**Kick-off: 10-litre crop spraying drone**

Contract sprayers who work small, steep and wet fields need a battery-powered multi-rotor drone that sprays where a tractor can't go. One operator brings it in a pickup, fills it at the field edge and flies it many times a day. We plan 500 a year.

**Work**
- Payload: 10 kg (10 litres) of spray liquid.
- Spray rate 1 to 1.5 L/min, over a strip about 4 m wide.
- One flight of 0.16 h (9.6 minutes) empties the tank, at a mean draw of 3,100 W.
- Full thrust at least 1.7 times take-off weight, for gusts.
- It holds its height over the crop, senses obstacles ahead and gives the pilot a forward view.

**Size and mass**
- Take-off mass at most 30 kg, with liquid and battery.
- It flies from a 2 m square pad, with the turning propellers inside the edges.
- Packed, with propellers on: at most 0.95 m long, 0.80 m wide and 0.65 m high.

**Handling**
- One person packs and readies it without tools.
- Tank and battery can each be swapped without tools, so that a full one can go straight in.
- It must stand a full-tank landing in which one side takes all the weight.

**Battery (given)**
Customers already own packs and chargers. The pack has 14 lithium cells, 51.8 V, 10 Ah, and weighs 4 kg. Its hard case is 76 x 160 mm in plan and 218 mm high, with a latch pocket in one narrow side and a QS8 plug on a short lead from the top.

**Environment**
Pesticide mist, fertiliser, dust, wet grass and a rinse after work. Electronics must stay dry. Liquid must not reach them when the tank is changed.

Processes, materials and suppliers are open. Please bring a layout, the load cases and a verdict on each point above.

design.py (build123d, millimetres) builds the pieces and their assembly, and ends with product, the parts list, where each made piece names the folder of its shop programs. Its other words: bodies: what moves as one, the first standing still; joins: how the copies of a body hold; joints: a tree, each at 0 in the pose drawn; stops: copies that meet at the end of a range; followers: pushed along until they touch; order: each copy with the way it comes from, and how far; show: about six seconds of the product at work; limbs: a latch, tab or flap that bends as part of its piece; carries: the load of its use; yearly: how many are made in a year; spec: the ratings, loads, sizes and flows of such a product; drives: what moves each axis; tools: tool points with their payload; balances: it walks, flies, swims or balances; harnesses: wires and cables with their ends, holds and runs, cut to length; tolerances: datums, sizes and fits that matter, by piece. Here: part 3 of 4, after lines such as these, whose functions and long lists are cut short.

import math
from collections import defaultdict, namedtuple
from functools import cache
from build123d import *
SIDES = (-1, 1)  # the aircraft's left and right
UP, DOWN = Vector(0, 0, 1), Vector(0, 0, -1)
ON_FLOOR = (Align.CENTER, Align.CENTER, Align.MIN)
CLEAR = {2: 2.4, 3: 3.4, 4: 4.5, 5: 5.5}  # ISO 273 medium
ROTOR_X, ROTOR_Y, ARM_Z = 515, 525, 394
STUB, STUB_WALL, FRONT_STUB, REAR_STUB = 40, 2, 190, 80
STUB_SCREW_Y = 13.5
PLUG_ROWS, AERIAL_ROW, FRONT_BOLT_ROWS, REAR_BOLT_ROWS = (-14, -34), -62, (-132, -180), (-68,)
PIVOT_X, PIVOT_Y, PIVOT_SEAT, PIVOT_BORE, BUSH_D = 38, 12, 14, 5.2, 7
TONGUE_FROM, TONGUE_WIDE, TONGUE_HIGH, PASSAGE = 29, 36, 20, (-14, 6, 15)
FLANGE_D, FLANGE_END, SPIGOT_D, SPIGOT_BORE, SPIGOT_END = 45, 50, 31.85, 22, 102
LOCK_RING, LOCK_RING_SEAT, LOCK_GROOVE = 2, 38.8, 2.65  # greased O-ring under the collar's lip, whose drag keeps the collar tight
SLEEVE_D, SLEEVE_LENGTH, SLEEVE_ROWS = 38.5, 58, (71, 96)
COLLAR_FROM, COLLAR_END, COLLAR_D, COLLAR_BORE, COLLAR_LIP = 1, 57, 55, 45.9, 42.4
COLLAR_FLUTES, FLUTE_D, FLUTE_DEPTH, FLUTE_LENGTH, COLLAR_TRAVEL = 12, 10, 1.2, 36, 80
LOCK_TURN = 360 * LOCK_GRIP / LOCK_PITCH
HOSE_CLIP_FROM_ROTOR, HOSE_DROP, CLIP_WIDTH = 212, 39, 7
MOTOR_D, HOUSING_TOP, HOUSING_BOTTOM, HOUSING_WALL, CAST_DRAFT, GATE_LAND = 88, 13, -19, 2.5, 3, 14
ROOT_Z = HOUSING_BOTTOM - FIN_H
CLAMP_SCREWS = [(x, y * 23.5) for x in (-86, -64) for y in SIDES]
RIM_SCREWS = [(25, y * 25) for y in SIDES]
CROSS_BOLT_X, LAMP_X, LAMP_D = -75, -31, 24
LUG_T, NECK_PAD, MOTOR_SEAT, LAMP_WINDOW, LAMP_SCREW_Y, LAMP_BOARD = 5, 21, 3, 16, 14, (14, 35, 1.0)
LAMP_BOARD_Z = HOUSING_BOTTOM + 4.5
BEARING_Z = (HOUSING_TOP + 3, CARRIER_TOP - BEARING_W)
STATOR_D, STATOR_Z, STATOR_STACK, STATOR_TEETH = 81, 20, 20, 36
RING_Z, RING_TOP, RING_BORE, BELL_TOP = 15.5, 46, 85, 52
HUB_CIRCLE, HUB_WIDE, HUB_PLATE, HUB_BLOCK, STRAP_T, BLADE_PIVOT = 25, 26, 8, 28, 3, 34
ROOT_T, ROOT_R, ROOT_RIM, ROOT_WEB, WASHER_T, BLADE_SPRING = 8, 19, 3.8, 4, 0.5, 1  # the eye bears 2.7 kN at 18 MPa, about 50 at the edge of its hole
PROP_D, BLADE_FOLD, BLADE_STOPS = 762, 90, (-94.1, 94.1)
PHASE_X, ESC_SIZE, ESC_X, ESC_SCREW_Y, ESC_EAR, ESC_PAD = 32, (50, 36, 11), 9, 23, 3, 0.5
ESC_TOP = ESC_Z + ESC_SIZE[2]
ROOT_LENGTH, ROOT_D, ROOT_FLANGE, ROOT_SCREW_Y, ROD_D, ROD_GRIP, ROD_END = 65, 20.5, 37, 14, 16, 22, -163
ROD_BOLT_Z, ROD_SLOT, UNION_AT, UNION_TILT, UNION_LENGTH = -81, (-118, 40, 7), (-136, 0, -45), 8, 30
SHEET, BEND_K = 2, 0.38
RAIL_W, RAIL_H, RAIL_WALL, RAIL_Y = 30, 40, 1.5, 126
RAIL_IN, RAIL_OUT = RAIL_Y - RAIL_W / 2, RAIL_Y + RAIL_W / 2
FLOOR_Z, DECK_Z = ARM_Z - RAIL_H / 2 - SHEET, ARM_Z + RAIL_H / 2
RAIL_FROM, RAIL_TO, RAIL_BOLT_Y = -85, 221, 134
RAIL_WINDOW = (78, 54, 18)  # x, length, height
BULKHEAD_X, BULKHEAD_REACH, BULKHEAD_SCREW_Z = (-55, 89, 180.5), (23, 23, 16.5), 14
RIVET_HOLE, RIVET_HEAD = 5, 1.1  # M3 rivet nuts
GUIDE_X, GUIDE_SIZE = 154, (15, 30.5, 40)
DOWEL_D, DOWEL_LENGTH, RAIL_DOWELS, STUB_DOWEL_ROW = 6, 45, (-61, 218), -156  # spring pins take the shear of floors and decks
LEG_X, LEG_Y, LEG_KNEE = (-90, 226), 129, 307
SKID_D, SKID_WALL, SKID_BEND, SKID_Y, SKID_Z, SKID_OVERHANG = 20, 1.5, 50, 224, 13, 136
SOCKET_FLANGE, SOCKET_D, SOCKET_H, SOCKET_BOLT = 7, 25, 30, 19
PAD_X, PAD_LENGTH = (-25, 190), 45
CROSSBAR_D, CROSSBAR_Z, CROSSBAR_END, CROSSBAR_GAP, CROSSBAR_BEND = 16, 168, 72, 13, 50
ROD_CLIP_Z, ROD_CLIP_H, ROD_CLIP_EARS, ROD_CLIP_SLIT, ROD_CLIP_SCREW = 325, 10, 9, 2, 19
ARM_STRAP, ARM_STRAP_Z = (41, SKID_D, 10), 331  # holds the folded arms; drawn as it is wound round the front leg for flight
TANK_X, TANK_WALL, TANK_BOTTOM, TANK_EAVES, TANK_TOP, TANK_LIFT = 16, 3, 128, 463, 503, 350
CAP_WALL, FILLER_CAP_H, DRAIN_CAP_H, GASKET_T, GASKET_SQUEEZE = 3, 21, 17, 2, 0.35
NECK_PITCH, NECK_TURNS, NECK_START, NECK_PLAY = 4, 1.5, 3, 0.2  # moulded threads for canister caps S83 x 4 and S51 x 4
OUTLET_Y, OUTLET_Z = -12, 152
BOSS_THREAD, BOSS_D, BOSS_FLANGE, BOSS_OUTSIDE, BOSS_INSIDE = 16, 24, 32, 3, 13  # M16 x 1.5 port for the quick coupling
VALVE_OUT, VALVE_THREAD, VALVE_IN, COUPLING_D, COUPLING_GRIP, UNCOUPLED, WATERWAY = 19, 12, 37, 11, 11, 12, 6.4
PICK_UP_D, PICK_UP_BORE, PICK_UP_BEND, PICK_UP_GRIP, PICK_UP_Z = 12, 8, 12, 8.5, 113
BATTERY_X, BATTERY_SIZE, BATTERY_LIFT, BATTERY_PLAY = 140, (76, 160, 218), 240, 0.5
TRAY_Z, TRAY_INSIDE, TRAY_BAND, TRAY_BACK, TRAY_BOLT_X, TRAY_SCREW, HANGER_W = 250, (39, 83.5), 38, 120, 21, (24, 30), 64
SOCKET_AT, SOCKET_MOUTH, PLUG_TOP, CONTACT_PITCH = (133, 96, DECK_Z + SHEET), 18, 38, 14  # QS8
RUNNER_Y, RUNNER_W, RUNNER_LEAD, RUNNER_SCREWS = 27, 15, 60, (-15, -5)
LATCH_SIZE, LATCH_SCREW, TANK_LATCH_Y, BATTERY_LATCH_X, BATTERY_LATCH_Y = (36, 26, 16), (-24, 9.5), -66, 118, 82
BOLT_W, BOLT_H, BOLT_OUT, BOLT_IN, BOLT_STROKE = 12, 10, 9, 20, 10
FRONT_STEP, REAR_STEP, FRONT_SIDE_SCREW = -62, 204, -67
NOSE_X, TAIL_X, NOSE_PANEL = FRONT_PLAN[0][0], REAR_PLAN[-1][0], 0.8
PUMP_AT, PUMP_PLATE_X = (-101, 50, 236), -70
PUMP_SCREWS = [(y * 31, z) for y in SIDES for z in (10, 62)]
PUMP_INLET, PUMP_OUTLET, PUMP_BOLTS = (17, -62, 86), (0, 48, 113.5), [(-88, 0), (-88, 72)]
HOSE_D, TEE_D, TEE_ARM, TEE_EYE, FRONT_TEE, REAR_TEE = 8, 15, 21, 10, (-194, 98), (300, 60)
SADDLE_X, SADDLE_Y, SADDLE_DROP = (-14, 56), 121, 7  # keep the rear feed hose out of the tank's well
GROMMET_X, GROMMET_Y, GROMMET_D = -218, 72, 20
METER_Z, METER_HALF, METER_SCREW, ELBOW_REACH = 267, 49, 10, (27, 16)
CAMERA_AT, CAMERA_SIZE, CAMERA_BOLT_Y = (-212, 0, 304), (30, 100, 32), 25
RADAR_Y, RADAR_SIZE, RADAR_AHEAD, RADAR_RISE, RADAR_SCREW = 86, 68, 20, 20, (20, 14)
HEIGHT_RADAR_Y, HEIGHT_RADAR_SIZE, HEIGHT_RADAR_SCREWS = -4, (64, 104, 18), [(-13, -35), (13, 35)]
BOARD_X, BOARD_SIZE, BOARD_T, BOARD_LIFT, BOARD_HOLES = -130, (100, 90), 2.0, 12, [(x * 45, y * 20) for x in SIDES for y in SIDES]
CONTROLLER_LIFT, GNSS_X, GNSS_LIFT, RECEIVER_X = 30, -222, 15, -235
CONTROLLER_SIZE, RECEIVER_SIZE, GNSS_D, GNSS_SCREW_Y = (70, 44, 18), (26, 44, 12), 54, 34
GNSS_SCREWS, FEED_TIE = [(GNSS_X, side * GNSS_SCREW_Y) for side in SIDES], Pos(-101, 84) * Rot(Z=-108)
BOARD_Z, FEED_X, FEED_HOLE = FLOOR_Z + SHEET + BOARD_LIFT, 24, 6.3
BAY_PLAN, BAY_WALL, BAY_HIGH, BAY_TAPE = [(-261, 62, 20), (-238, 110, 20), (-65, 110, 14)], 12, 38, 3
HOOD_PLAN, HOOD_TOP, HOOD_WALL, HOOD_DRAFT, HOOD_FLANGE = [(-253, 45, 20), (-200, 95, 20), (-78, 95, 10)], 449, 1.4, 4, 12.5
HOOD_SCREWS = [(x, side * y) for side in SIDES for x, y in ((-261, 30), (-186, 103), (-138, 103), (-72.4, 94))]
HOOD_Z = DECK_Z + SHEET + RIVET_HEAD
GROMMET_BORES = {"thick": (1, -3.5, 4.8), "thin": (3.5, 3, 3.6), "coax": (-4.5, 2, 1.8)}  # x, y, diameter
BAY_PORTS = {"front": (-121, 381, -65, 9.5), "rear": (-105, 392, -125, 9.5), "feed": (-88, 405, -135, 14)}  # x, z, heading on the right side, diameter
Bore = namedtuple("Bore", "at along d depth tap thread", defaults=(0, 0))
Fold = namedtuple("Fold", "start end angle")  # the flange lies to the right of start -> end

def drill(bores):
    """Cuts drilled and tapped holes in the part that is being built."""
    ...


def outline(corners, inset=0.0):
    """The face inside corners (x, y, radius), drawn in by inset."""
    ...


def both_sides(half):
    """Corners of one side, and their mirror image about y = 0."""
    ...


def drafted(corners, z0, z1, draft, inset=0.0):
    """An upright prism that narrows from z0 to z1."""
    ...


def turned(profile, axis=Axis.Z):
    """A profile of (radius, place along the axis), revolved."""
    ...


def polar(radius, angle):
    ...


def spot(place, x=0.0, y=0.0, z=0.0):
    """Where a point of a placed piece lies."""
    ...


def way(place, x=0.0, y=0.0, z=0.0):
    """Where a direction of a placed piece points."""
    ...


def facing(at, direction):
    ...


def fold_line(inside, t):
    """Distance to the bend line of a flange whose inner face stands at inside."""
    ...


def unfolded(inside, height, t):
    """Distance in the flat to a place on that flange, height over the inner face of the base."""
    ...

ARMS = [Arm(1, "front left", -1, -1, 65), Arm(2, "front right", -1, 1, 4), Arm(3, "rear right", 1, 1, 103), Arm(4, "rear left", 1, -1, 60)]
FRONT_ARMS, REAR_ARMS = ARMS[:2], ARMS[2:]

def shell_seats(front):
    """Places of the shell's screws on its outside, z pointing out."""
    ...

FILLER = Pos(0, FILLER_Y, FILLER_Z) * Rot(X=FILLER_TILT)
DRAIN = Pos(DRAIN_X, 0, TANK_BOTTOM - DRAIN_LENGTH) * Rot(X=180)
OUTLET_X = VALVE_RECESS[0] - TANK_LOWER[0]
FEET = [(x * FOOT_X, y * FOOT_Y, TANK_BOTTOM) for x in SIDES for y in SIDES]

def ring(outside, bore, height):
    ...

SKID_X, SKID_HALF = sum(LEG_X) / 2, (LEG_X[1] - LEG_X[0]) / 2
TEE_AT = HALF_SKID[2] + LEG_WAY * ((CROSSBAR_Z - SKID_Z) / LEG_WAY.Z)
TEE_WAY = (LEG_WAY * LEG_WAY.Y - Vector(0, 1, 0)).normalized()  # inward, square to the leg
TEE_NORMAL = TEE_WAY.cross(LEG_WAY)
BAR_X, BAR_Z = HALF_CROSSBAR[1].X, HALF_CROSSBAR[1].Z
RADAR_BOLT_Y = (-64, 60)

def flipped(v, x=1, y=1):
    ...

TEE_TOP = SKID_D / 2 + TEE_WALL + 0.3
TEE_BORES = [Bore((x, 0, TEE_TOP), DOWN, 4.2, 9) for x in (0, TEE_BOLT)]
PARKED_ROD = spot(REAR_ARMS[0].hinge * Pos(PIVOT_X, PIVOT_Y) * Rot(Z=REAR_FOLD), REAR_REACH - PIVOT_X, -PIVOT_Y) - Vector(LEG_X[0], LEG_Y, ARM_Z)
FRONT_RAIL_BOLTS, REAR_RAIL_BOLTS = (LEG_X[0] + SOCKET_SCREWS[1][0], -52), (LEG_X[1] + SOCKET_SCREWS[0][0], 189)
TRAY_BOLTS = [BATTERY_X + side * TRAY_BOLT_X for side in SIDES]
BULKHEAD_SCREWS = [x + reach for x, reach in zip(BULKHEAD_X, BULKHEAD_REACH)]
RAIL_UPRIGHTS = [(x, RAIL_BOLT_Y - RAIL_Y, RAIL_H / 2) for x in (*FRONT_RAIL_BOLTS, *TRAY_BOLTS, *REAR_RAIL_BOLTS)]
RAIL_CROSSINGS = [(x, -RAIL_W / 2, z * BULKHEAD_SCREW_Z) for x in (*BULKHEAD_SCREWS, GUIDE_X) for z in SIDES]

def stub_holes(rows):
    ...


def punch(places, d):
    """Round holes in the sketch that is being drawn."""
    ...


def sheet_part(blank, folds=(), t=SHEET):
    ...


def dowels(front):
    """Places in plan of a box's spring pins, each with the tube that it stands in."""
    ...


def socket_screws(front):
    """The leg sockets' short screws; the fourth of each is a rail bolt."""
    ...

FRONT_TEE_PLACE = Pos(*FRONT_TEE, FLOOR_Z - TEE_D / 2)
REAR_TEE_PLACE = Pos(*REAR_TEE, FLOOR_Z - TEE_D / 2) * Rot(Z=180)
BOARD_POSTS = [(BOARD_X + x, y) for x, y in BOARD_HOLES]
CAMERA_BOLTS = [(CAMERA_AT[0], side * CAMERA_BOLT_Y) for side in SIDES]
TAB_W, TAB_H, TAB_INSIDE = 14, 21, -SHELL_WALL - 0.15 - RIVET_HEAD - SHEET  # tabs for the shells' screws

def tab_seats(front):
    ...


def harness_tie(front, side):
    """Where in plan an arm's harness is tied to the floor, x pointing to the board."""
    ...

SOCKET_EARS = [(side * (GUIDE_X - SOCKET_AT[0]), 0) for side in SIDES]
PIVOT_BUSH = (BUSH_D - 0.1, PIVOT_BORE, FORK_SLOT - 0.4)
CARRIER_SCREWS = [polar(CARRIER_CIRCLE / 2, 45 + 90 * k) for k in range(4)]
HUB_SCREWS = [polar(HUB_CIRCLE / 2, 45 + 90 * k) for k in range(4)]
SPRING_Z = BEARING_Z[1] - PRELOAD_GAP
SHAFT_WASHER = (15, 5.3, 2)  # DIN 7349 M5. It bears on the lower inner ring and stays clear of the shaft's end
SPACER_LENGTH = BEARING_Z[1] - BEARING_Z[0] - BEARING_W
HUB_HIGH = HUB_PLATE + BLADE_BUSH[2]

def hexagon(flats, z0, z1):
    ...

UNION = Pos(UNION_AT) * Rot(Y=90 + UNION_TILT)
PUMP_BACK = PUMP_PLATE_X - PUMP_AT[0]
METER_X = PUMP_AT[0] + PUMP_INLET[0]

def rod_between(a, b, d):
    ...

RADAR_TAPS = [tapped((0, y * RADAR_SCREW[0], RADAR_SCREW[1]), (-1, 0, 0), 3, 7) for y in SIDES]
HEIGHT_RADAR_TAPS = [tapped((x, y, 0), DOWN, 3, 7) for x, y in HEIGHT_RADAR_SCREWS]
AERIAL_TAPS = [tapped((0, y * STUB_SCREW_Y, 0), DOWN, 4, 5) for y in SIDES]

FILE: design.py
def radar_bracket_flat():
    """In plan about the crossbar, under which it lies."""
    left, right, start = RADAR_BOLT_Y[0] - 9, RADAR_Y + 28, RADAR_Y - 28
    tip, line = -unfolded(RADAR_AHEAD, RADAR_RISE + RADAR_SCREW[1] + 8, SHEET), -fold_line(RADAR_AHEAD, SHEET)
    with BuildSketch() as blank:
        add(outline([(19, left, 5), (19, right, 5), (tip, right, 5), (tip, start, 5), (-17.5, start, 0), (-17.5, left, 5)]))
        punch([(0, y) for y in RADAR_BOLT_Y], CLEAR[4])
        punch([(x, HEIGHT_RADAR_Y + y) for x, y in HEIGHT_RADAR_SCREWS] + [(tip + 8, RADAR_Y + y * RADAR_SCREW[0]) for y in SIDES], CLEAR[3])
    return blank.sketch, [Fold((line, right), (line, start), 90)]


def make_radar_bracket():
    return sheet_part(*radar_bracket_flat())


def make_obstacle_radar():
    with BuildPart() as radar:
        with BuildSketch(Plane.YZ):
            RectangleRounded(RADAR_SIZE, RADAR_SIZE, 5)
        extrude(amount=-16)
        drill(RADAR_TAPS)
    return radar.part


def make_radome():
    with BuildPart() as radome:
        with BuildSketch(Plane.YZ.offset(-16)):
            RectangleRounded(RADAR_SIZE - 7, RADAR_SIZE - 7, 6)
        extrude(amount=-1.5)
    return radome.part


def case(size, radius, bores=()):
    with BuildPart() as box:
        with BuildSketch():
            RectangleRounded(*size[:2], radius)
        extrude(amount=size[2])
        chamfer(box.edges().group_by(Axis.Z)[-1 if size[2] > 0 else 0], radius / 3)
        drill(bores)
    return box.part


def make_height_radar():
    return case((*HEIGHT_RADAR_SIZE[:2], -HEIGHT_RADAR_SIZE[2]), 12, HEIGHT_RADAR_TAPS)


def make_aerial():
    with BuildPart() as aerial:
        with BuildSketch():
            SlotCenterToCenter(2 * STUB_SCREW_Y, 11, rotation=90)
        extrude(amount=-5)
        add(turned([(0, 0), (4.5, 0), (4.5, -20), (3.6, -22), (3, -93), (2, -95), (0, -95)]))
        drill(AERIAL_TAPS)
    return aerial.part


def make_distribution_board():
    with BuildPart() as board:
        with BuildSketch():
            RectangleRounded(*BOARD_SIZE, 3)
            punch(BOARD_HOLES, 3.2)
            punch([(FEED_X + side * CONTACT_PITCH / 2, 0) for side in SIDES], FEED_HOLE)  # for the battery wires
        extrude(amount=BOARD_T)
    return board.part


def controller_plate_flat():
    with BuildSketch() as blank:
        RectangleRounded(2 * BOARD_HOLES[-1][0] + 12, 2 * BOARD_HOLES[-1][1] + 12, 5)
        punch(BOARD_HOLES, CLEAR[3])
    return (blank.sketch,)


def make_controller_plate():
    return sheet_part(*controller_plate_flat())


def make_satellite_antenna():
    with BuildPart() as puck:
        add(turned([(0, 0), (5, 0), (5, GNSS_LIFT), (GNSS_D / 2, GNSS_LIFT), (GNSS_D / 2, GNSS_LIFT + 15), (0, GNSS_LIFT + 15)]))
        fillet(puck.edges().filter_by(GeomType.CIRCLE).sort_by(Axis.Z)[-1], 6)
        with BuildSketch():
            SlotCenterToCenter(2 * GNSS_SCREW_Y, 12, rotation=90)
            punch([(0, y * GNSS_SCREW_Y) for y in SIDES], CLEAR[3])
        extrude(amount=3)
    return puck.part


def make_grommet():
    r = GROMMET_D / 2
    with BuildPart() as grommet:
        add(turned([(0, -3), (r + 2.5, -3), (r + 2.5, -SHEET / 2), (r, -SHEET / 2), (r, SHEET / 2), (r + 2.5, SHEET / 2), (r + 2.5, 3), (0, 3)]))
        drill([Bore((x, y, 3), DOWN, d, 6) for x, y, d in GROMMET_BORES.values()])
    return grommet.part


def bay_port(name, side):
    """Where a harness passes the bay's wall, x pointing in."""
    x, z, heading, _ = BAY_PORTS[name]
    return Pos(x, side * (BAY_PLAN[-1][1] - BAY_WALL / 2), z) * Rot(Z=side * heading)


def bay_ring(start, height):
    """A layer of the bay's wall, from start over the floor, closed round the harnesses."""
    ports = [(bay_port(name, side), BAY_PORTS[name][3]) for name in BAY_PORTS for side in SIDES if name != "feed" or side > 0]
    with BuildPart() as seal:
        with BuildSketch(Plane.XY.offset(FLOOR_Z + SHEET + start)):
            add(outline(both_sides(BAY_PLAN)))
            add(outline(both_sides(BAY_PLAN), BAY_WALL), mode=Mode.SUBTRACT)
        extrude(amount=height)
        drill([Bore(spot(port, -18), way(port, 1), d, 36) for port, d in ports])
    return seal.part


def make_bay_seal():
    return bay_ring(0, BAY_HIGH)


def make_deck_gasket():
    return bay_ring(BAY_HIGH, BAY_TAPE)


def hood_form(more, flange=HOOD_FLANGE):
    """The tool that the hood is drawn over, on its base plate, or the same with more all round."""
    with BuildPart() as form:
        add(drafted(both_sides(HOOD_PLAN), HOOD_Z - 1, HOOD_TOP + more, HOOD_DRAFT, -more))
        fillet(form.faces().sort_by(Axis.Z)[-1].edges(), 5 + more)
        extrude(Pos(Z=HOOD_Z + more) * outline(both_sides(HOOD_PLAN), -flange), amount=5 + more, dir=DOWN)
        fillet(form.edges(Select.NEW), 3 - more)
    return form.part


HOOD_BORES = [Bore((x, y, HOOD_Z + HOOD_WALL), DOWN, CLEAR[3], 3) for x, y in HOOD_SCREWS]


def make_bay_hood():
    with BuildPart() as hood:
        add(hood_form(HOOD_WALL))
        add(hood_form(0, HOOD_FLANGE + 5), mode=Mode.SUBTRACT)
        drill(HOOD_BORES)
    return hood.part


def make_hood_gasket():
    with BuildPart() as gasket:
        with BuildSketch(Plane.XY.offset(DECK_Z + SHEET)):
            add(outline(both_sides(HOOD_PLAN), -HOOD_FLANGE))
            add(outline(both_sides(HOOD_PLAN), -1.5), mode=Mode.SUBTRACT)
            punch(HOOD_SCREWS, 7.5)
        extrude(amount=1.6)  # the hood presses it down to the rivet nuts' heads
    return gasket.part


# ---------------------------------------------------------------- standard parts

def make_screw(size, length, standard="ISO7380"):
    head, high = {"ISO7380": (1.9 * size, 0.55 * size), "ISO4762": (1.5 * size + 1, size), "ISO7045": (2 * size, 0.8 * size)}[standard]
    r = head / 2
    crown = [(r, 0.9 * high), (0.9 * r, high)] if standard == "ISO4762" else [(r, 0.15 * high), (0.91 * r, 0.4 * high), (0.7 * r, 0.74 * high), (0.41 * r, high)]
    with BuildPart() as screw:
        add(turned([(0, -length), (0.38 * size, -length), (size / 2, 0.12 * size - length), (size / 2, 0), (r, 0), *crown, (0, high)]))
        add(hexagon(size - 1 if standard == "ISO4762" else 0.62 * size, 0.45 * high, high), mode=Mode.SUBTRACT)
    return screw.part


def make_lock_nut(size):
    flats, high = 1.5 * size + 1, size + 1
    with BuildPart() as nut:
        add(hexagon(flats, 0, 0.8 * size))
        Cone(0.49 * flats, 0.43 * flats, high, align=ON_FLOOR)
        Hole(size / 2)
    return nut.part


def make_spring_pin():
    with BuildPart() as pin:
        add(ring(DOWEL_D + 0.04, DOWEL_D - 2.4, DOWEL_LENGTH))
        chamfer(pin.edges().filter_by(GeomType.CIRCLE).group_by(SortBy.RADIUS)[-1], 0.5)
        Box(DOWEL_D, 0.4, DOWEL_LENGTH, align=(Align.MIN, Align.CENTER, Align.MIN), mode=Mode.SUBTRACT)
    return pin.part


def make_rivet_nut():
    with BuildPart() as nut:
        add(turned([(1.5, -6), (RIVET_HOLE / 2, -6), (RIVET_HOLE / 2, 0), (3.75, 0), (3.75, RIVET_HEAD), (1.5, RIVET_HEAD)]))
    return nut.part


def make_standoff(length, stud=0):
    with BuildPart() as standoff:
        add(hexagon(5.5, 0, length))
        drill([Bore((0, 0, length), DOWN, 3, 8 if stud else length)])
        if stud:
            add(rod_between((0, 0, 0), (0, 0, -stud), 3))
    return standoff.part


# ---------------------------------------------------------------- putting it together

places, bodies = defaultdict(list), defaultdict(list, frame=[])
order, joins, joints, stops, drives, limbs, followers = [], [], [], [], [], [], []


def put(piece, where, come_from=UP, travel=60, body="frame", **how):
    """Puts a copy in its place as the next step, and gives its name."""
    places[piece].append(where)
    name = f"{piece}-{len(places[piece])}"
    bodies[body].append(name)
    order.append({"put": [name], **(how or {"from": [round(v, 5) for v in Vector(come_from)], "travel": travel})})
    return name


def as_one(count):
    """The last copies go in together."""
    order[-count:] = [{**order[-count], "put": [name for step in order[-count:] for name in step["put"]]}]


def built_aside(name, first, come_from, travel):
    """The steps from first on make a group, which is then put in."""
    steps = [{"put": order[first]["put"]}, *order[first + 1:]]
    order[first:] = [{"group": name, "steps": steps}, {"put": ["@" + name], "from": [round(v, 5) for v in Vector(come_from)], "travel": travel}]


def fasten(piece, frame, points, out=UP, body="frame", grip=None):
    """Screws or nuts that bear at points of a frame and face out; with grip, each screw gets a lock nut behind that much work."""
    size, _, length = piece.rpartition("M")[2].partition("x")
    out = Vector(out)
    names = [put(piece, frame * facing(p, out), way(frame, *out), int(length or 8) + 2, body) for p in points]
    as_one(len(names))
    if grip:
        fasten(f"Lock nut M{size}", frame, [Vector(p) - out * grip for p in points], -out, body)
    return names


def level(points, z):
    return [(x, y, z) for x, y in points]


HERE, AFT, RIGHT = Location(), Vector(1, 0, 0), Vector(0, 1, 0)
TANK, TRAY, GEAR = Pos(X=TANK_X), Pos(BATTERY_X, 0, TRAY_Z), Pos(X=SKID_X)
RADARS = Pos(SKID_X + BAR_X, 0, BAR_Z - CROSSBAR_D / 2 - SHEET)
OBSTACLE_RADAR = RADARS * Pos(-RADAR_AHEAD - SHEET, RADAR_Y, SHEET + RADAR_RISE)
PUMP, METER, VALVE = Pos(PUMP_AT), Pos(METER_X, OUTLET_Y, METER_Z), TANK * Pos(OUTLET_X - BOSS_OUTSIDE, OUTLET_Y, OUTLET_Z)
ELBOW = VALVE * Pos(X=-VALVE_OUT)
TANK_LATCH = Pos(BULKHEAD_X[0], TANK_LATCH_Y, FLOOR_Z - LATCH_SIZE[2] / 2)
BATTERY_LATCH = Pos(BATTERY_LATCH_X, -BATTERY_LATCH_Y, DECK_Z + SHEET + LATCH_SIZE[2] / 2) * Rot(Z=90)
FLOOR_TOP, DECK_TOP, BOX_H = FLOOR_Z + SHEET, DECK_Z + SHEET, RAIL_H + 2 * SHEET
PLATE_Z = BOARD_Z + BOARD_T + CONTROLLER_LIFT
CONTROLLER, RECEIVER, GNSS = Pos(BOARD_X, 0, PLATE_Z + SHEET), Pos(RECEIVER_X, 0, FLOOR_TOP), Pos(GNSS_X, 0, DECK_TOP + RIVET_HEAD)
GROMMETS = {side: Pos(GROMMET_X, side * GROMMET_Y, FLOOR_Z + SHEET / 2) * Rot(X=90 - 90 * side) for side in SIDES}


def fit_spacers(piece, tube, place, mouths, along):
    """Each is dipped in epoxy and cures on a locating pin, so that it stays in line however the tube is turned."""
    spacers = [put(piece, place * facing(at, along), way(place, *-along), 42) for at in mouths]
    as_one(len(mouths))
    joins.extend([spacer, tube, "glue"] for spacer in spacers)


def fit_rivet_nut(wall, where):
    joins.append([put("Rivet nut", where, way(where, z=1), 10), wall, "crimp"])  # drawn without the bulge that setting raises behind the wall


def fit_latch(name, at, face):
    """A latch on a sheet that lies over it (+1) or under it (-1)."""
    body = put("Latch body", at, DOWN * face)
    bolt = put("Latch bolt", at, body=name + " latch")
    as_one(2)
    fasten("Screw M3x10", at, [(LATCH_SCREW[0], y * LATCH_SCREW[1], face * (LATCH_SIZE[2] / 2 + SHEET)) for y in SIDES], UP * face)
    joints.append({"name": name + " latch", "type": "slide", "on": "frame", "moves": name + " latch", "at": at.position, "axis": way(at, -1), "range": [0, BOLT_STROKE]})
    stops.extend({"joint": name + " latch", "at": end, "between": [bolt, body]} for end in (0, BOLT_STROKE))


def fit_rail(side):
    at = Pos(0, side * RAIL_Y, ARM_Z) * Rot(X=90 - 90 * side)
    rail = put("Side rail", at)
    fit_spacers("Rail spacer", rail, at, RAIL_UPRIGHTS, DOWN)
    fit_spacers("Cross spacer", rail, at, RAIL_CROSSINGS, RIGHT)
    fit_rivet_nut(rail, at * facing((FRONT_SIDE_SCREW, RAIL_W / 2, 0), RIGHT))
    wall, mitre = (RAIL_WALL - RAIL_W) / 2, RAIL_W / 2 - RAIL_WALL
    for x, turn in ((RAIL_FROM + mitre, 0), (RAIL_TO - mitre, 180)):
        tip = at * Pos(x, wall) * Rot(Z=turn)
        joins.append([put("Edge trim", tip, way(tip, -1), 40), rail, "glue"])
    if side > 0:
        joins.append([put("Window trim", at * Pos(RAIL_WINDOW[0], wall), -RIGHT, 10), rail, "snap"])
        joins.extend([put("Hose saddle", Pos(x, SADDLE_Y, FLOOR_TOP - SADDLE_DROP), DOWN, 10), rail, "glue"] for x in SADDLE_X)


def fit_frame():
    fit_rail(1)
    for piece, x in zip(("Tank bulkhead", "Tank bulkhead", "Rear bulkhead"), BULKHEAD_X):
        put(piece, Plane((x - SHEET, 0, ARM_Z), x_dir=RIGHT, z_dir=AFT).location, -RIGHT)
    for side in SIDES:
        runner = Pos(BULKHEAD_X[1], side * RUNNER_Y, ARM_Z) * Rot(Z=-90)
        put("Battery runner", runner, AFT, 20)
        fasten("Screw M3x10", runner, [(0, -SHEET, z) for z in RUNNER_SCREWS], -RIGHT)
    first = len(order)
    fit_rail(-1)
    built_aside("left rail", first, -RIGHT, 60)
    for side in SIDES:
        heights = [ARM_Z + z * BULKHEAD_SCREW_Z for z in SIDES]
        fasten("Screw M4x40", HERE, [(x, side * RAIL_OUT, z) for x in BULKHEAD_SCREWS for z in heights], RIGHT * side, grip=RAIL_W + SHEET)
        put("Battery guide", Pos(GUIDE_X, side * RAIL_IN, ARM_Z) * Rot(Z=90 - 90 * side))
        fasten("Screw M4x40", HERE, [(GUIDE_X, side * RAIL_OUT, z) for z in heights], RIGHT * side)
    for front, leg in ((True, LEG_X[0]), (False, LEG_X[1])):
        floor = put("Front floor" if front else "Rear floor", Pos(Z=FLOOR_Z), DOWN)
        for seat in tab_seats(front):
            fit_rivet_nut(floor, seat * Pos(Z=TAB_INSIDE + SHEET))
        for side in SIDES:
            put("Leg socket", Pos(leg, side * LEG_Y, FLOOR_Z) * Rot(Z=90 - 90 * side), DOWN)
        fasten("Screw M4x8", HERE, level(socket_screws(front), FLOOR_TOP))
        tee = FRONT_TEE_PLACE if front else REAR_TEE_PLACE
        put("Hose tee", tee, DOWN)
        fasten("Screw M3x25", tee, [(TEE_EYE, TEE_EYE, TEE_D / 2 + SHEET)], grip=TEE_D + SHEET)


def fit_nose():
    """What the front floor carries, before the deck closes over it."""
    fit_latch("tank", TANK_LATCH, 1)
    put("Pump bracket", Pos(Z=FLOOR_Z - SHEET), DOWN)
    put("Camera bracket", Pos(CAMERA_AT[0], 0, FLOOR_Z - SHEET) * Rot(Z=90), DOWN)
    fasten("Screw M4x10", HERE, level(PUMP_BOLTS + CAMERA_BOLTS, FLOOR_TOP), grip=2 * SHEET)
    for post in level(BOARD_POSTS, FLOOR_TOP):
        put("Board standoff", Pos(post))
    as_one(len(BOARD_POSTS))
    fasten("Screw M3x6", HERE, level(BOARD_POSTS, FLOOR_Z), DOWN)
    put("Distribution board", Pos(BOARD_X, 0, BOARD_Z))
    for post in level(BOARD_POSTS, BOARD_Z + BOARD_T):
        put("Plate standoff", Pos(post))
    as_one(len(BOARD_POSTS))
    joins.append([put("Receiver", RECEIVER), "Front floor-1", "glue"])  # by an adhesive foam pad
    joins.append([put("Bay seal", HERE), "Front floor-1", "glue"])
    joins.append([put("Deck gasket", HERE), "Bay seal-1", "glue"])

def fit_boxes():
    for arm in ARMS:
        first = len(order)
        tube = put("Front stub" if arm.front else "Rear stub", arm.root)
        fit_spacers("Stub spacer", tube, arm.root, stub_holes((AERIAL_ROW, *arm.bolt_rows) if arm.front else arm.bolt_rows), DOWN)
        arm.fork = put("Hinge fork", arm.hinge, way(arm.root, 1))
        for side in SIDES if arm.front else ():
            fasten("Screw M4x12", HERE, level(arm.screws(PLUG_ROWS), ARM_Z + side * STUB / 2), UP * side)
        built_aside(arm.name + " stub", first, UP, 60)
    for front, arms, rail_bolts in ((True, FRONT_ARMS, FRONT_RAIL_BOLTS), (False, REAR_ARMS, REAR_RAIL_BOLTS)):
        put("Front deck" if front else "Rear deck", Pos(Z=DECK_Z))
        joins.extend([put("Spring pin", Pos(*at, FLOOR_Z), UP, DOWEL_LENGTH + 2), tube, "press"] for at, tube in dowels(front))
        as_one(len(dowels(front)))
        into_socket, with_nut = ([(x, side * RAIL_BOLT_Y) for side in SIDES] for x in rail_bolts)
        fasten("Screw M4x50", HERE, level(into_socket, DECK_TOP))
        fasten("Screw M4x50", HERE, level(with_nut + [p for arm in arms for p in arm.screws(arm.bolt_rows)], DECK_TOP), grip=BOX_H)
    for side in SIDES:
        fasten("Screw M4x12", HERE, level([p for arm in REAR_ARMS for p in arm.screws(PLUG_ROWS)], ARM_Z + side * BOX_H / 2), UP * side)
    for arm in FRONT_ARMS:
        put("Aerial", arm.root * Pos(AERIAL_ROW, 0, -STUB / 2), DOWN)
        fasten("Screw M4x45", HERE, level(arm.screws([AERIAL_ROW]), DECK_Z))
    for at in level(GNSS_SCREWS + HOOD_SCREWS, DECK_TOP):
        fit_rivet_nut("Front deck-1", Pos(at))
    put("Satellite antenna", GNSS)
    fasten("Screw M3x8", HERE, level(GNSS_SCREWS, GNSS.position.Z + 3))


def fit_tray():
    first = len(order)
    put("Battery tray", TRAY * Pos(Z=-SHEET))
    for side in SIDES:
        put("Tray hanger", TRAY * Plane((0, side * (TRAY_INSIDE[1] + SHEET), 0), x_dir=UP, z_dir=RIGHT * side).location, RIGHT * side)
        fasten("Screw M3x10", TRAY, [(x * TRAY_SCREW[0], side * TRAY_INSIDE[1], TRAY_SCREW[1]) for x in SIDES], RIGHT * -side, grip=2 * SHEET)
    built_aside("tray", first, DOWN, 60)
    first, (with_nut, over_guide) = len(order), level(SOCKET_EARS, 3)
    put("Socket plate", Pos(SOCKET_AT) * Pos(Z=-SHEET))
    put("Battery socket", Pos(SOCKET_AT))
    fasten("Screw M3x12", Pos(SOCKET_AT), [with_nut], grip=3 + SHEET)
    built_aside("socket", first, UP, 60)
    first = len(order)
    put("Socket plate", Pos(flipped(Vector(SOCKET_AT), y=-1)) * Rot(X=180))
    fit_latch("battery", BATTERY_LATCH, -1)
    built_aside("latch", first, UP, 60)
    for side in SIDES:
        bolts = fasten("Screw M4x50", HERE, [(x, side * RAIL_BOLT_Y, DECK_TOP) for x in TRAY_BOLTS], grip=BOX_H)
        fasten("Screw M3x12" if side > 0 else "Screw M3x8", HERE, [(GUIDE_X, side * SOCKET_AT[1], DECK_TOP + over_guide[2] * (side > 0))])
    joins.append([put("Socket boot", Pos(SOCKET_AT)), "Battery socket-1", "glue"])
    joins.append([put("Socket cap", Pos(TRAY_BOLTS[0], RAIL_BOLT_Y, DECK_TOP)), bolts[0], "press"])  # on the right side's front bolt


def fit_equipment():
    put("Pump", PUMP, DOWN, 150)
    fasten("Screw M4x8", PUMP, [(PUMP_BACK + SHEET, y, z) for y, z in PUMP_SCREWS], AFT)
    first = len(order)
    put("Flow meter", METER)
    barbs = [put("Flow meter barb", METER * Rot(X=turn)) for turn in (0, 180)]
    as_one(3)
    suction = put("Suction hose", METER, UP, 25)
    built_aside("meter", first, DOWN, 120)  # with its hose on, it is pushed up into the pump's collet, and only then screwed
    joins.append([suction, barbs[0], "press"])
    fasten("Screw M3x8", HERE, [(PUMP_PLATE_X + SHEET, OUTLET_Y, METER_Z + z * METER_SCREW) for z in SIDES], AFT)
    put("Camera", Pos(CAMERA_AT), -AFT)
    for side in SIDES:
        put("Camera lamp", Pos(CAMERA_AT) * Pos(-CAMERA_SIZE[0] / 2, side * 34))
    as_one(3)
    for side in SIDES:
        fasten("Screw M4x8", Pos(CAMERA_AT), [(0, side * (CAMERA_SIZE[1] / 2 + SHEET), 0)], RIGHT * side)


def fit_landing_gear():
    for side in SIDES:
        first = len(order)
        skid = put("Skid", GEAR * Rot(Z=90 - 90 * side))
        for x in PAD_X:
            joins.append([put("Skid pad", facing((x - PAD_LENGTH / 2, side * SKID_Y, SKID_Z), AFT), along=skid), skid, "glue"])
        clip = Plane((LEG_X[0], side * LEG_Y, ROD_CLIP_Z), x_dir=flipped(PARKED_ROD, y=side), z_dir=UP).location
        holder, parked = put("Rod clip", clip), next(arm.nozzle for arm in REAR_ARMS if arm.side == side)
        joins.append([holder, skid, "clamp"])
        for letter, hand in zip("ab", SIDES):
            jaw, heel = f"{'left' if side < 0 else 'right'} clip jaw {letter}", PARKED_ROD.length - ROOT_D / 2
            limbs.append({"name": jaw, "of": holder, "box": [[heel - 4, min(4 * hand, 15 * hand), -ROD_CLIP_H], [heel + 26, max(4 * hand, 15 * hand), ROD_CLIP_H]],
                          "at": spot(clip, heel - 1.3, 4 * hand), "axis": UP * hand, "range": [0, 11]})
            followers.append({"joint": jaw, "between": [jaw, parked], "toward": -1})
        fasten("Screw M3x16", clip, [(ROD_CLIP_SCREW, side * ROD_CLIP_EARS / 2, 0)], RIGHT * side, grip=ROD_CLIP_EARS)
        joins.append([put("Arm strap", Pos(LEG_X[0], side * LEG_Y, ARM_STRAP_Z)), skid, "press"])
        built_aside("left skid" if side < 0 else "right skid", first, DOWN, 40)
        for x, out in zip(LEG_X, (-AFT, AFT)):
            fasten("Screw M4x35", Pos(x, side * LEG_Y, FLOOR_Z - SOCKET_BOLT), [out * (SOCKET_D / 2)], out, grip=SOCKET_D)
    put("Crossbar", GEAR, -AFT)
    for side, skid in zip(SIDES, ("Skid-1", "Skid-2")):
        for face in SIDES:
            tee = GEAR * Plane(flipped(TEE_AT, y=side), x_dir=flipped(TEE_WAY, y=side), z_dir=flipped(TEE_NORMAL, y=side) * -face).location
            put("Tee half", tee, way(tee, z=1), 25)
        fasten("Screw M4x35", tee, [b.at for b in TEE_BORES], grip=2 * TEE_TOP)
    first = len(order)
    put("Radar bracket", RADARS)
    put("Height radar", RADARS * Pos(Y=HEIGHT_RADAR_Y), DOWN)
    fasten("Screw M3x8", RADARS * Pos(Y=HEIGHT_RADAR_Y), level(HEIGHT_RADAR_SCREWS, SHEET))
    put("Obstacle radar", OBSTACLE_RADAR, -AFT)
    put("Radome", OBSTACLE_RADAR)
    as_one(2)
    fasten("Screw M3x8", OBSTACLE_RADAR, [(SHEET, y * RADAR_SCREW[0], RADAR_SCREW[1]) for y in SIDES], AFT)
    built_aside("radars", first, DOWN, 70)
    fasten("Screw M4x25", RADARS, [(0, y, SHEET + CROSSBAR_D) for y in RADAR_BOLT_Y], grip=SHEET + CROSSBAR_D)


def fit_arm(arm):
    """Tongue, tube and collar, pinned into the fork."""
    body, along, first = arm.name + " arm", way(arm.root, 1), len(order)
    tongue = put("Hinge tongue", arm.hinge, body=body)
    arm.tube = put("Front arm tube" if arm.front else "Rear arm tube", arm.root, along, 60, body)
    put("Lock ring", arm.root * facing((FLANGE_END + LOCK_GROOVE / 2, 0, 0), AFT), along, arm.reach, body)
    sleeve = put("Tube sleeve", arm.root, along, arm.reach, body)
    joins.extend([[arm.tube, tongue, "glue"], [sleeve, arm.tube, "glue"]])
    for side in SIDES:
        fasten("Screw M3x8", arm.root, [(x, side * SLEEVE_D / 2, 0) for x in SLEEVE_ROWS], RIGHT * side, body)
    put("Pivot bush", arm.hinge * Pos(PIVOT_X, PIVOT_Y, -PIVOT_BUSH[2] / 2), UP, 40)
    washers = [put("Fold washer", arm.hinge * facing((PIVOT_X, PIVOT_Y, side * TONGUE_HIGH / 2), UP * side), way(arm.hinge, z=side), 20, body) for side in SIDES]
    built_aside(body, first, along, 40)
    fasten("Screw M5x30", arm.hinge, [(PIVOT_X, PIVOT_Y, PIVOT_SEAT)])  # tightened until the fold takes 2.5 N m, which is 8 N at a front motor
    collar = put("Lock collar", arm.root, along, arm.reach, arm.name + " collar")
    arm.clip = put("Hose clip", arm.drive * Pos(X=-HOSE_CLIP_FROM_ROTOR) * Rot(Y=90), along, HOSE_CLIP_FROM_ROTOR, body)
    joins.append([arm.clip, arm.tube, "press"])  # stretched on
    joints.extend([{"name": arm.name + " fold", "type": "hinge", "on": "frame", "moves": body, "at": spot(arm.hinge, PIVOT_X, PIVOT_Y),
                    "axis": way(arm.hinge, z=1), "range": [0, arm.fold], "after": {arm.name + " lock.slide": COLLAR_TRAVEL, **stowed(arm.side)},
                    "holds_by": [washers[0], arm.fork]},
                   {"name": arm.name + " lock", "type": "turn-slide", "on": body, "moves": arm.name + " collar", "at": arm.root.position, "axis": along,
                    "range": {"slide": [0, arm.reach - HOSE_CLIP_FROM_ROTOR - CLIP_WIDTH / 2 - COLLAR_END], "turn": [0, LOCK_TURN]}, "holds_by": [collar, arm.fork]}])
    stops.extend([{"joint": arm.name + " fold", "at": 0, "between": [tongue, arm.fork]}, {"joint": arm.name + " lock.slide", "at": 0, "between": [collar, tongue]}])


def fit_drive(arm):
    """The motor is built on the upper housing; controller, lamp and nozzle on the lower. The two then close round the tube."""
    body, rotor, at = arm.name + " arm", arm.name + " rotor", arm.drive
    first = len(order)
    bell = put("Motor bell", arm.rotor, body=rotor)
    shaft = put("Motor shaft", arm.rotor, UP, 40, rotor)
    magnets = put("Magnet ring", arm.rotor, DOWN, 40, rotor)
    built_aside(arm.name + " bell", first, UP, 40)  # balanced as one to G6.3, with epoxy putty in the fan's cells
    bell_goes_on, first = order.pop(), len(order)
    arm.upper = put("Upper housing", at, body=body)
    carrier = put("Stator carrier", at, UP, 20, body)
    fasten("Screw M4x8", at, level(CARRIER_SCREWS, HOUSING_TOP - MOTOR_SEAT), DOWN, body)
    for z, side in zip(BEARING_Z, SIDES):
        if side > 0:
            put("Bearing spacer", at * Pos(Z=z - SPACER_LENGTH), UP, 30, rotor)
            put("Bearing spring", at * Pos(Z=SPRING_Z), UP, 30, body)
        outer = put("Bearing outer ring", at * Pos(Z=z), UP * side, 30, body)
        put("Bearing inner ring", at * Pos(Z=z), body=rotor)
        as_one(2)
        if side < 0:
            joins.append([outer, carrier, "press"])
    arm.stator = put("Stator", at, UP, 40, body)  # the hole for its leads is then filled with neutral-cure silicone, which is not drawn
    order.append(bell_goes_on)
    joins.extend([[shaft, bell, "press"], [arm.stator, carrier, "glue"], [magnets, bell, "press"]])
    joins.append([magnets, bell, "glue"])  # pressed on wet with high-temperature retaining compound, which holds it in the cold
    washer = at * Pos(Z=BEARING_Z[0] - SHAFT_WASHER[2])
    put("Shaft washer", washer, DOWN, 25, rotor)
    fasten("Screw M5x10", washer, [(0, 0, 0)], DOWN, rotor)
    built_aside(arm.name + " motor", first, UP, 40)

    first = len(order)
    arm.lower = put("Lower housing", at, body=body)
    joins.append([put("Thermal pad", at, UP, 25, body), arm.lower, "glue"])
    arm.esc = put("Speed controller", at, UP, 25, body)
    fasten("Screw M3x8", at, [(ESC_X, y * ESC_SCREW_Y, ESC_TOP) for y in SIDES], UP, body)
    joins.append([put("Lamp lens", at * facing((LAMP_X, 0, -NECK_PAD), DOWN), DOWN, 20, body), arm.lower, "glue"])
    arm.lamp = put("Lamp board", at * Pos(LAMP_X, 0, LAMP_BOARD_Z + LAMP_BOARD[2]) * Rot(X=180), UP, 30, body)
    fasten("Screw M2x5", at, [(LAMP_X, y * LAMP_SCREW_Y, LAMP_BOARD_Z + LAMP_BOARD[2]) for y in SIDES], UP, body)
    arm.nozzle = put("Nozzle root", at, DOWN, 20, body)
    fasten("Screw M3x8", at, [(0, y * ROOT_SCREW_Y, ROOT_Z - 3) for y in SIDES], DOWN, body)
    put("Nozzle rod", at, DOWN, 30, body)
    fasten("Screw M3x30", at, [(0, ROOT_D / 2 + 0.11, ROD_BOLT_Z)], RIGHT, body, grip=ROOT_D + 0.22)
    inlet, *_ = [put(piece, at * Pos(Z=ROD_END), DOWN, 20, body) for piece in ("Nozzle inlet", "Nozzle body", "Nozzle cap")]
    as_one(3)
    hose = put("Nozzle hose", at, body=body, in_place="threaded")
    arm.union = put("Hose union", at * UNION, way(at * UNION, z=-1), 20, body)
    joins.extend([[hose, inlet, "press"], [hose, arm.union, "press"]])  # push-in collets grip and seal it
    built_aside(arm.name + " nozzle", first, DOWN, 40)
    fasten("Screw M3x25", at, level(RIM_SCREWS, HOUSING_BOTTOM), DOWN, body)
    fasten("Screw M3x10", at, level(CLAMP_SCREWS, LUG_T), UP, body)
    fasten("Screw M4x50", at, [(CROSS_BOLT_X, 0, NECK_PAD)], UP, body, grip=2 * NECK_PAD)
    joints.append({"name": rotor, "type": "hinge", "on": body, "moves": rotor, "at": at.position, "axis": UP})
    drives.append({"joint": rotor, "by": [arm.stator, magnets], "rated": 3, "peak": 6, "speed": 4700 * 6})


def fit_propeller(arm):
    """The blades are weighed and paired within 0.1 g, and the propeller is balanced on a mandrel by sanding the heavier blade."""
    rotor, hub, first = arm.name + " rotor", arm.rotor * Pos(Z=BELL_TOP), len(order)
    clamp, swing = put("Blade clamp", hub, body=rotor), sorted(arm.spin * angle for angle in BLADE_STOPS)
    for letter, turn in (("a", 0), ("b", 180)):
        name, pivot = f"{arm.name} blade {letter}", hub * Rot(Z=turn) * Pos(BLADE_PIVOT, 0, HUB_PLATE)
        put("Blade bush", pivot, UP, 20, rotor)
        put("Blade spring", pivot, UP, 20, rotor)
        seat = pivot * Pos(Z=BLADE_SPRING)
        washer = put("Blade washer", seat, UP, 20, rotor)
        blade = put("Blade CCW" if arm.spin > 0 else "Blade CW", seat * Pos(Z=WASHER_T + ROOT_T / 2), UP, 30, name)
        put("Blade washer", seat * Pos(Z=WASHER_T + ROOT_T), UP, 20, rotor)
        joints.append({"name": name, "type": "hinge", "on": rotor, "moves": name, "at": pivot.position, "axis": UP, "range": swing, "holds_by": [washer, blade]})
        stops.extend({"joint": name, "at": angle, "between": [blade, clamp]} for angle in swing)
    put("Blade strap", hub * Pos(Z=HUB_HIGH), UP, 20, rotor)
    fasten("Screw M5x20", hub, [(x * BLADE_PIVOT, 0, HUB_HIGH + STRAP_T) for x in SIDES], UP, rotor)
    built_aside(arm.name + " propeller", first, UP, 30)
    fasten("Screw M3x30", hub, level(HUB_SCREWS, HUB_HIGH + STRAP_T), UP, rotor)


def close_bay():
    plate = put("Controller plate", Pos(BOARD_X, 0, PLATE_Z))
    fasten("Screw M3x8", HERE, level(BOARD_POSTS, PLATE_Z + SHEET))
    joins.append([put("Flight controller", CONTROLLER), plate, "glue"])  # by its adhesive damping pads
    for at in GROMMETS.values():
        joins.append([put("Grommet", at, DOWN, 10), "Front floor-1", "snap"])  # slit, and closed round the cables
    joins.append([put("Hood gasket", HERE), "Front deck-1", "glue"])
    put("Bay hood", HERE)
    fasten("Screw M3x8", HERE, level(HOOD_SCREWS, HOOD_Z + HOOD_WALL))


def fit_shells():
    for front in (True, False):
        put("Front shell" if front else "Rear shell", HERE, UP, 130)
        for k, seat in enumerate(shell_seats(front)):
            fasten("Screw M3x8", seat, [(0, 0, -NOSE_PANEL if front and k < 2 else 0)])


def unlatched(name, latch, bolt):
    """The step that was just made pushes this latch's bolt back; gives the joint value that frees it again."""
    order[-1]["aside"] = {bolt: way(latch, -BOLT_STROKE)}
    return {name + " latch": BOLT_STROKE}


def fit_tank():
    first = len(order)
    tank = put("Tank", TANK, body="tank")
    for foot in FEET:
        joins.append([put("Tank foot", TANK * Pos(foot), DOWN, 20, "tank"), tank, "weld"])
    joins.append([put("Outlet boss", VALVE * Pos(X=BOSS_OUTSIDE), -AFT, 45, "tank"), tank, "weld"])  # spun with its flange pressed on the wall
    valve = put("Tank valve", VALVE, -AFT, 65, "tank")
    through_drain = [[PICK_UP_GRIP + 0.2, 0, 0], [-2, -OUTLET_Y, 0], [0, 0, -80]]
    joins.append([put("Pick-up hose", VALVE, body="tank", path=through_drain), valve, "press"])
    for name, neck in (("Drain", TANK * DRAIN), ("Filler", TANK * FILLER)):
        body = name.lower() + " cap"
        joints.append({"name": body, "type": "screw", "on": "tank", "moves": body, "at": neck.position, "axis": way(neck, z=1),
                       "pitch": NECK_PITCH, "range": [0, 1800], "comes_out": True})
        put(name + " gasket", neck * Pos(Z=-GASKET_SQUEEZE), way(neck, z=1), 20, body)
        put(name + " cap", neck * Pos(Z=GASKET_T - GASKET_SQUEEZE), way(neck, z=1), 25, body)
        order[-1] |= {"lead": NECK_PITCH, "at": neck.position}
    joins.append([put("Cap vent", places["Filler cap"][0], way(FILLER, z=1), 15, "filler cap"), "Filler cap-1", "snap"])
    built_aside("tank", first, UP, TANK_LIFT)
    joints.insert(-2, {"name": "tank", "type": "slide", "on": "frame", "moves": "tank", "at": spot(TANK, z=ARM_Z), "axis": UP, "range": [0, TANK_LIFT],
                       "comes_out": True, "holds_by": "hand", "after": unlatched("tank", TANK_LATCH, "Latch bolt-1") | {"coupling": UNCOUPLED}})
    stops.append({"joint": "tank", "at": 0, "between": [tank, "Side rail-1"]})
    elbow = put("Tank elbow", ELBOW, -AFT, 20, "coupling")
    # Once pulled, the elbow stays behind on its hose.
    joints.append({"name": "coupling", "type": "slide", "on": "frame", "moves": "coupling", "at": ELBOW.position, "axis": -AFT, "range": [0, UNCOUPLED],
                   "comes_out": True, "holds_by": [valve, elbow]})
    stops.append({"joint": "coupling", "at": 0, "between": [elbow, valve]})


def fit_battery():
    pack = put("Battery", TRAY, UP, BATTERY_LIFT, "battery")
    joints.append({"name": "battery", "type": "slide", "on": "frame", "moves": "battery", "at": TRAY.position, "axis": UP, "range": [0, BATTERY_LIFT],
                   "comes_out": True, "holds_by": "hand", "after": unlatched("battery", BATTERY_LATCH, "Latch bolt-2")})
    stops.append({"joint": "battery", "at": 0, "between": [pack, "Battery tray-1"]})
    put("Battery plug", Pos(SOCKET_AT), UP, 30, "battery plug")
    # Once pulled, the plug goes with the pack on its lead.
    joints.append({"name": "battery plug", "type": "slide", "on": "battery", "moves": "battery plug", "at": SOCKET_AT, "axis": UP, "range": [0, 14], "loose": True})


def stowed(*sides):
    """Joint values that lay the blades of these sides side by side, clear of the body when the arms fold."""
    pose = {}
    for arm in (arm for arm in ARMS if arm.side in sides):
        pose |= {arm.name + " rotor": (90 - 8 * arm.hand - arm.rotor_angle) % 360 - 180, arm.name + " blade a": BLADE_FOLD, arm.name + " blade b": -BLADE_FOLD}
    return pose


for stage in (fit_frame, fit_nose, fit_boxes, fit_tray, fit_equipment):
    stage()
for corner in ARMS:
    fit_arm(corner)
    fit_drive(corner)
fit_landing_gear()
close_bay()
fit_tank()
fit_battery()
fit_shells()
for corner in ARMS:
    fit_propeller(corner)


# ---------------------------------------------------------------- wiring and hoses
# VBAT      51.8 V, 75 A hovering full, 40 A empty: battery, QS8 socket, distribution board, four speed controllers; by a 4 A fuse the pump (VPUMP)
# +12V      1 A from the board: flight controller, receiver; by a regulator the flow meter (+5V)
# +12V_AUX  1 A from the board: camera with its lamps, both radars
# Each motor has its speed controller under it, which senses the rotor by its phases and feeds the lamp. The flight controller sends
# the throttles (PWM1 to 4) and the pump's speed (PWM5), and feeds the satellite antenna. Speed controllers and radars report on CAN,
# each under its own node number. UPLINK and DOWNLINK are the serial line between radio and flight controller. Pulling the battery plug stops everything.

PACK_VOLTS, DRIVE_AMPS = 51.8, 18.3
PINS = {"J1": ["VBAT", "GND"], **{arm.outlet: ["GND", "VBAT"] for arm in ARMS}, **{arm.throttle: [f"PWM{arm.number}", "GND", "CANH", "CANL"] for arm in ARMS},
        "J10": ["VPUMP", "GND", "PWM5"], "J11": ["+5V", "GND", "FLOW"], "J12": ["+12V_AUX", "GND", "CANH", "CANL"], "J13": ["+12V_AUX", "GND", "VIDEO_P", "VIDEO_N"],
        "J14": ["+12V", "GND", "SBUS", "UPLINK", "DOWNLINK", "VIDEO_P", "VIDEO_N"],
        "J15": ["+12V", "GND", "FLOW", "SBUS", "UPLINK", "DOWNLINK", "PWM5", "VSENSE", "CANH", "CANL", "PWM1", "PWM2", "PWM3", "PWM4", "GND"]}
harnesses = []


def end_on(copy, place, at, out, by="lead", row=None, **more):
    return {"on": copy, "by": by, "at": spot(place, *at), "out": way(place, *out), **({"row": way(place, *row)} if row else {}), **more}


def board_socket(ref, **more):
    return {"board": "Distribution board-1", "ref": ref, **more}


def tie(copy, at, along, place=HERE):
    return {"tie": copy, "at": spot(place, *at), "along": way(place, *along).normalized()}


def colour(net, pin):
    return "black" if net == "GND" else "red" if net in ("VBAT", "VPUMP", "LAMP") or net[0] == "+" else ("white", "yellow", "green", "blue", "orange")[pin % 5]


def pin_for_pin(nets, a, b, size, amps):
    return [[net, f"{a}.{pin}", f"{b}.{pin}", f"{size} {colour(net, pin)}", amps if colour(net, pin) in ("red", "black") else 0.01] for pin, net in enumerate(nets, 1)]


def loom(name, after, a, b, run, nets, size, amps, holds=None, **how):
    """Single wires from end a to end b."""
    harnesses.append({"name": name, "after": after, "ends": {"a": a, "b": b}, "holds": holds or {}, "runs": [{"via": ["a", *run, "b"], **how}],
                      "wires": pin_for_pin(nets, "a", "b", size, amps)})


def cable(name, after, a, b, run, kind, d, nets=(), amps=0.0, holds=None):
    """One cable or hose from end a to end b."""
    cores = [[net, str(pin), str(pin), colour(net, pin), amps if pin < 3 else 0.01] for pin, net in enumerate(nets, 1)]
    harnesses.append({"name": name, "after": after, "ends": {"a": a, "b": b}, "holds": holds or {}, "runs": [["a", *run, "b"]],
                      "cables": [{"kind": kind, "d": d, "from": "a", "to": "b", **({"cores": cores} if cores else {})}]})


def hose(name, a, b, run, holds=None, d=HOSE_D):
    cable(name, "Tank elbow-1", a, b, run, f"clear PU hose {d}x{d - 2}", d, holds=holds)


def through_wall(name, side):
    port = bay_port(name, side)
    return {"by": "Bay seal-1", "at": port.position, "along": way(port, 1)}


def through_floor(bore, side):
    return {"floor": {"by": f"Grommet-{SIDES.index(side) + 1}", "at": spot(GROMMETS[side], *GROMMET_BORES[bore][:2]), "along": UP}}


def wire_arm(arm):
    """A tie to the floor behind the stub takes the fold's pull, and the bay's wall holds the harness just before its plugs."""

    def inside(*points):
        return [(x, y * arm.side, z) for x, y, z in points]

    face, middle = ESC_X - ESC_SIZE[0] / 2, ESC_TOP - 3.5
    outlets = {str(pin): spot(arm.drive, face, y, middle + z) for pin, (y, z) in enumerate(((-2, -1), (-2, 1), (-3.8, -1), (-3.8, 1), (1.5, 0), (6.5, 0)), 1)}
    through_arm = [spot(arm.drive, CROSS_BOLT_X, 8.5, -4), *(spot(arm.hinge, x, y) for x, y in ((200, 8), (120, -6), (38, -6), (0, 0), (-42, 0)))]
    relief = tie("Front floor-1" if arm.front else "Rear floor-1", (0, 0, FLOOR_TOP + 6.5), AFT, harness_tie(arm.front, arm.side))
    if arm.front:
        run = [600, *through_arm, spot(arm.hinge, -97, 7), spot(arm.root, 20 - FRONT_STUB, 0, -11), "relief", 15.5]
    else:
        run = [565, *through_arm, *inside((257, 95, 384)), "relief", 385, *inside((217, 92, 383), (216, 113, 388), (190, 124, 392), (-70, 126, 389), (-92, 119, 391))]
    harnesses.append({
        "name": arm.name + " arm", "after": f"@{arm.name} nozzle",
        "ends": {"esc": end_on(arm.esc, arm.drive, (face, 2, middle), -AFT, pins=outlets), "power": board_socket(arm.outlet, keyed="numbered"),
                 "throttle": board_socket(arm.throttle, keyed="numbered")},
        "holds": {"relief": relief, "wall": through_wall("front" if arm.front else "rear", arm.side)},
        "runs": [{"via": ["esc", *run, "wall"], "cover": "braid"}, ["wall", 48 if arm.front else 43, "power"], {"via": ["wall", 74 if arm.front else 66, "throttle"], "cover": "twisted"}],
        "wires": [*pin_for_pin(PINS[arm.throttle], "throttle", "esc", "AWG26 silicone", 0.01),
                  *([net, f"power.{pin}", f"esc.{pin + 4}", "AWG12 silicone " + colour(net, pin), DRIVE_AMPS] for pin, net in enumerate(PINS[arm.outlet], 1))]})
    leads = {str(pin): spot(arm.drive * Pos(PHASE_X, 0, STATOR_Z - 2), *polar(2.7, 120 * pin)) for pin in (1, 2, 3)}
    harnesses.append({  # soldered while the lower housing is held open; their slack then lies in a loop over the controller
        "name": arm.name + " phases", "after": f"@{arm.name} motor",
        "ends": {"motor": end_on(arm.stator, arm.drive, (PHASE_X, 0, STATOR_Z - 2), DOWN, pins=leads),
                 "esc": end_on(arm.esc, arm.drive, (0, -10, ESC_TOP), (0, 0.8, 0.6), "solder", row=AFT, pitch=6)},
        "runs": [["motor", 86, *(spot(arm.drive, x, y, 2) for x, y in ((24, 14), (10, 24), (0, 12))), "esc"]],
        "wires": [[f"{phase}{arm.number}", f"motor.{pin}", f"esc.{pin}", "AWG12 silicone black", 31] for pin, phase in enumerate("UVW", 1)]})
    loom(arm.name + " lamp", arm.lamp, end_on(arm.esc, arm.drive, (face, -7.5, middle), -AFT, row=RIGHT, pitch=1.4),
         {"board": arm.lamp, "ref": "J1", "out": UP}, [45, spot(arm.drive, -25, -16, -3), spot(arm.drive, -33, -12, 0)], ["LAMP", "GND"], "AWG28 silicone", 0.05)


def on_bracket(side, z, d):
    """A tie round a leg of the camera bracket, which takes a pull off the plug."""
    return {"bracket": tie("Camera bracket-1", (CAMERA_AT[0] + 8, side * (CAMERA_SIZE[1] / 2 + SHEET + d / 2 + 0.3), z), (-0.5, 0, 1))}
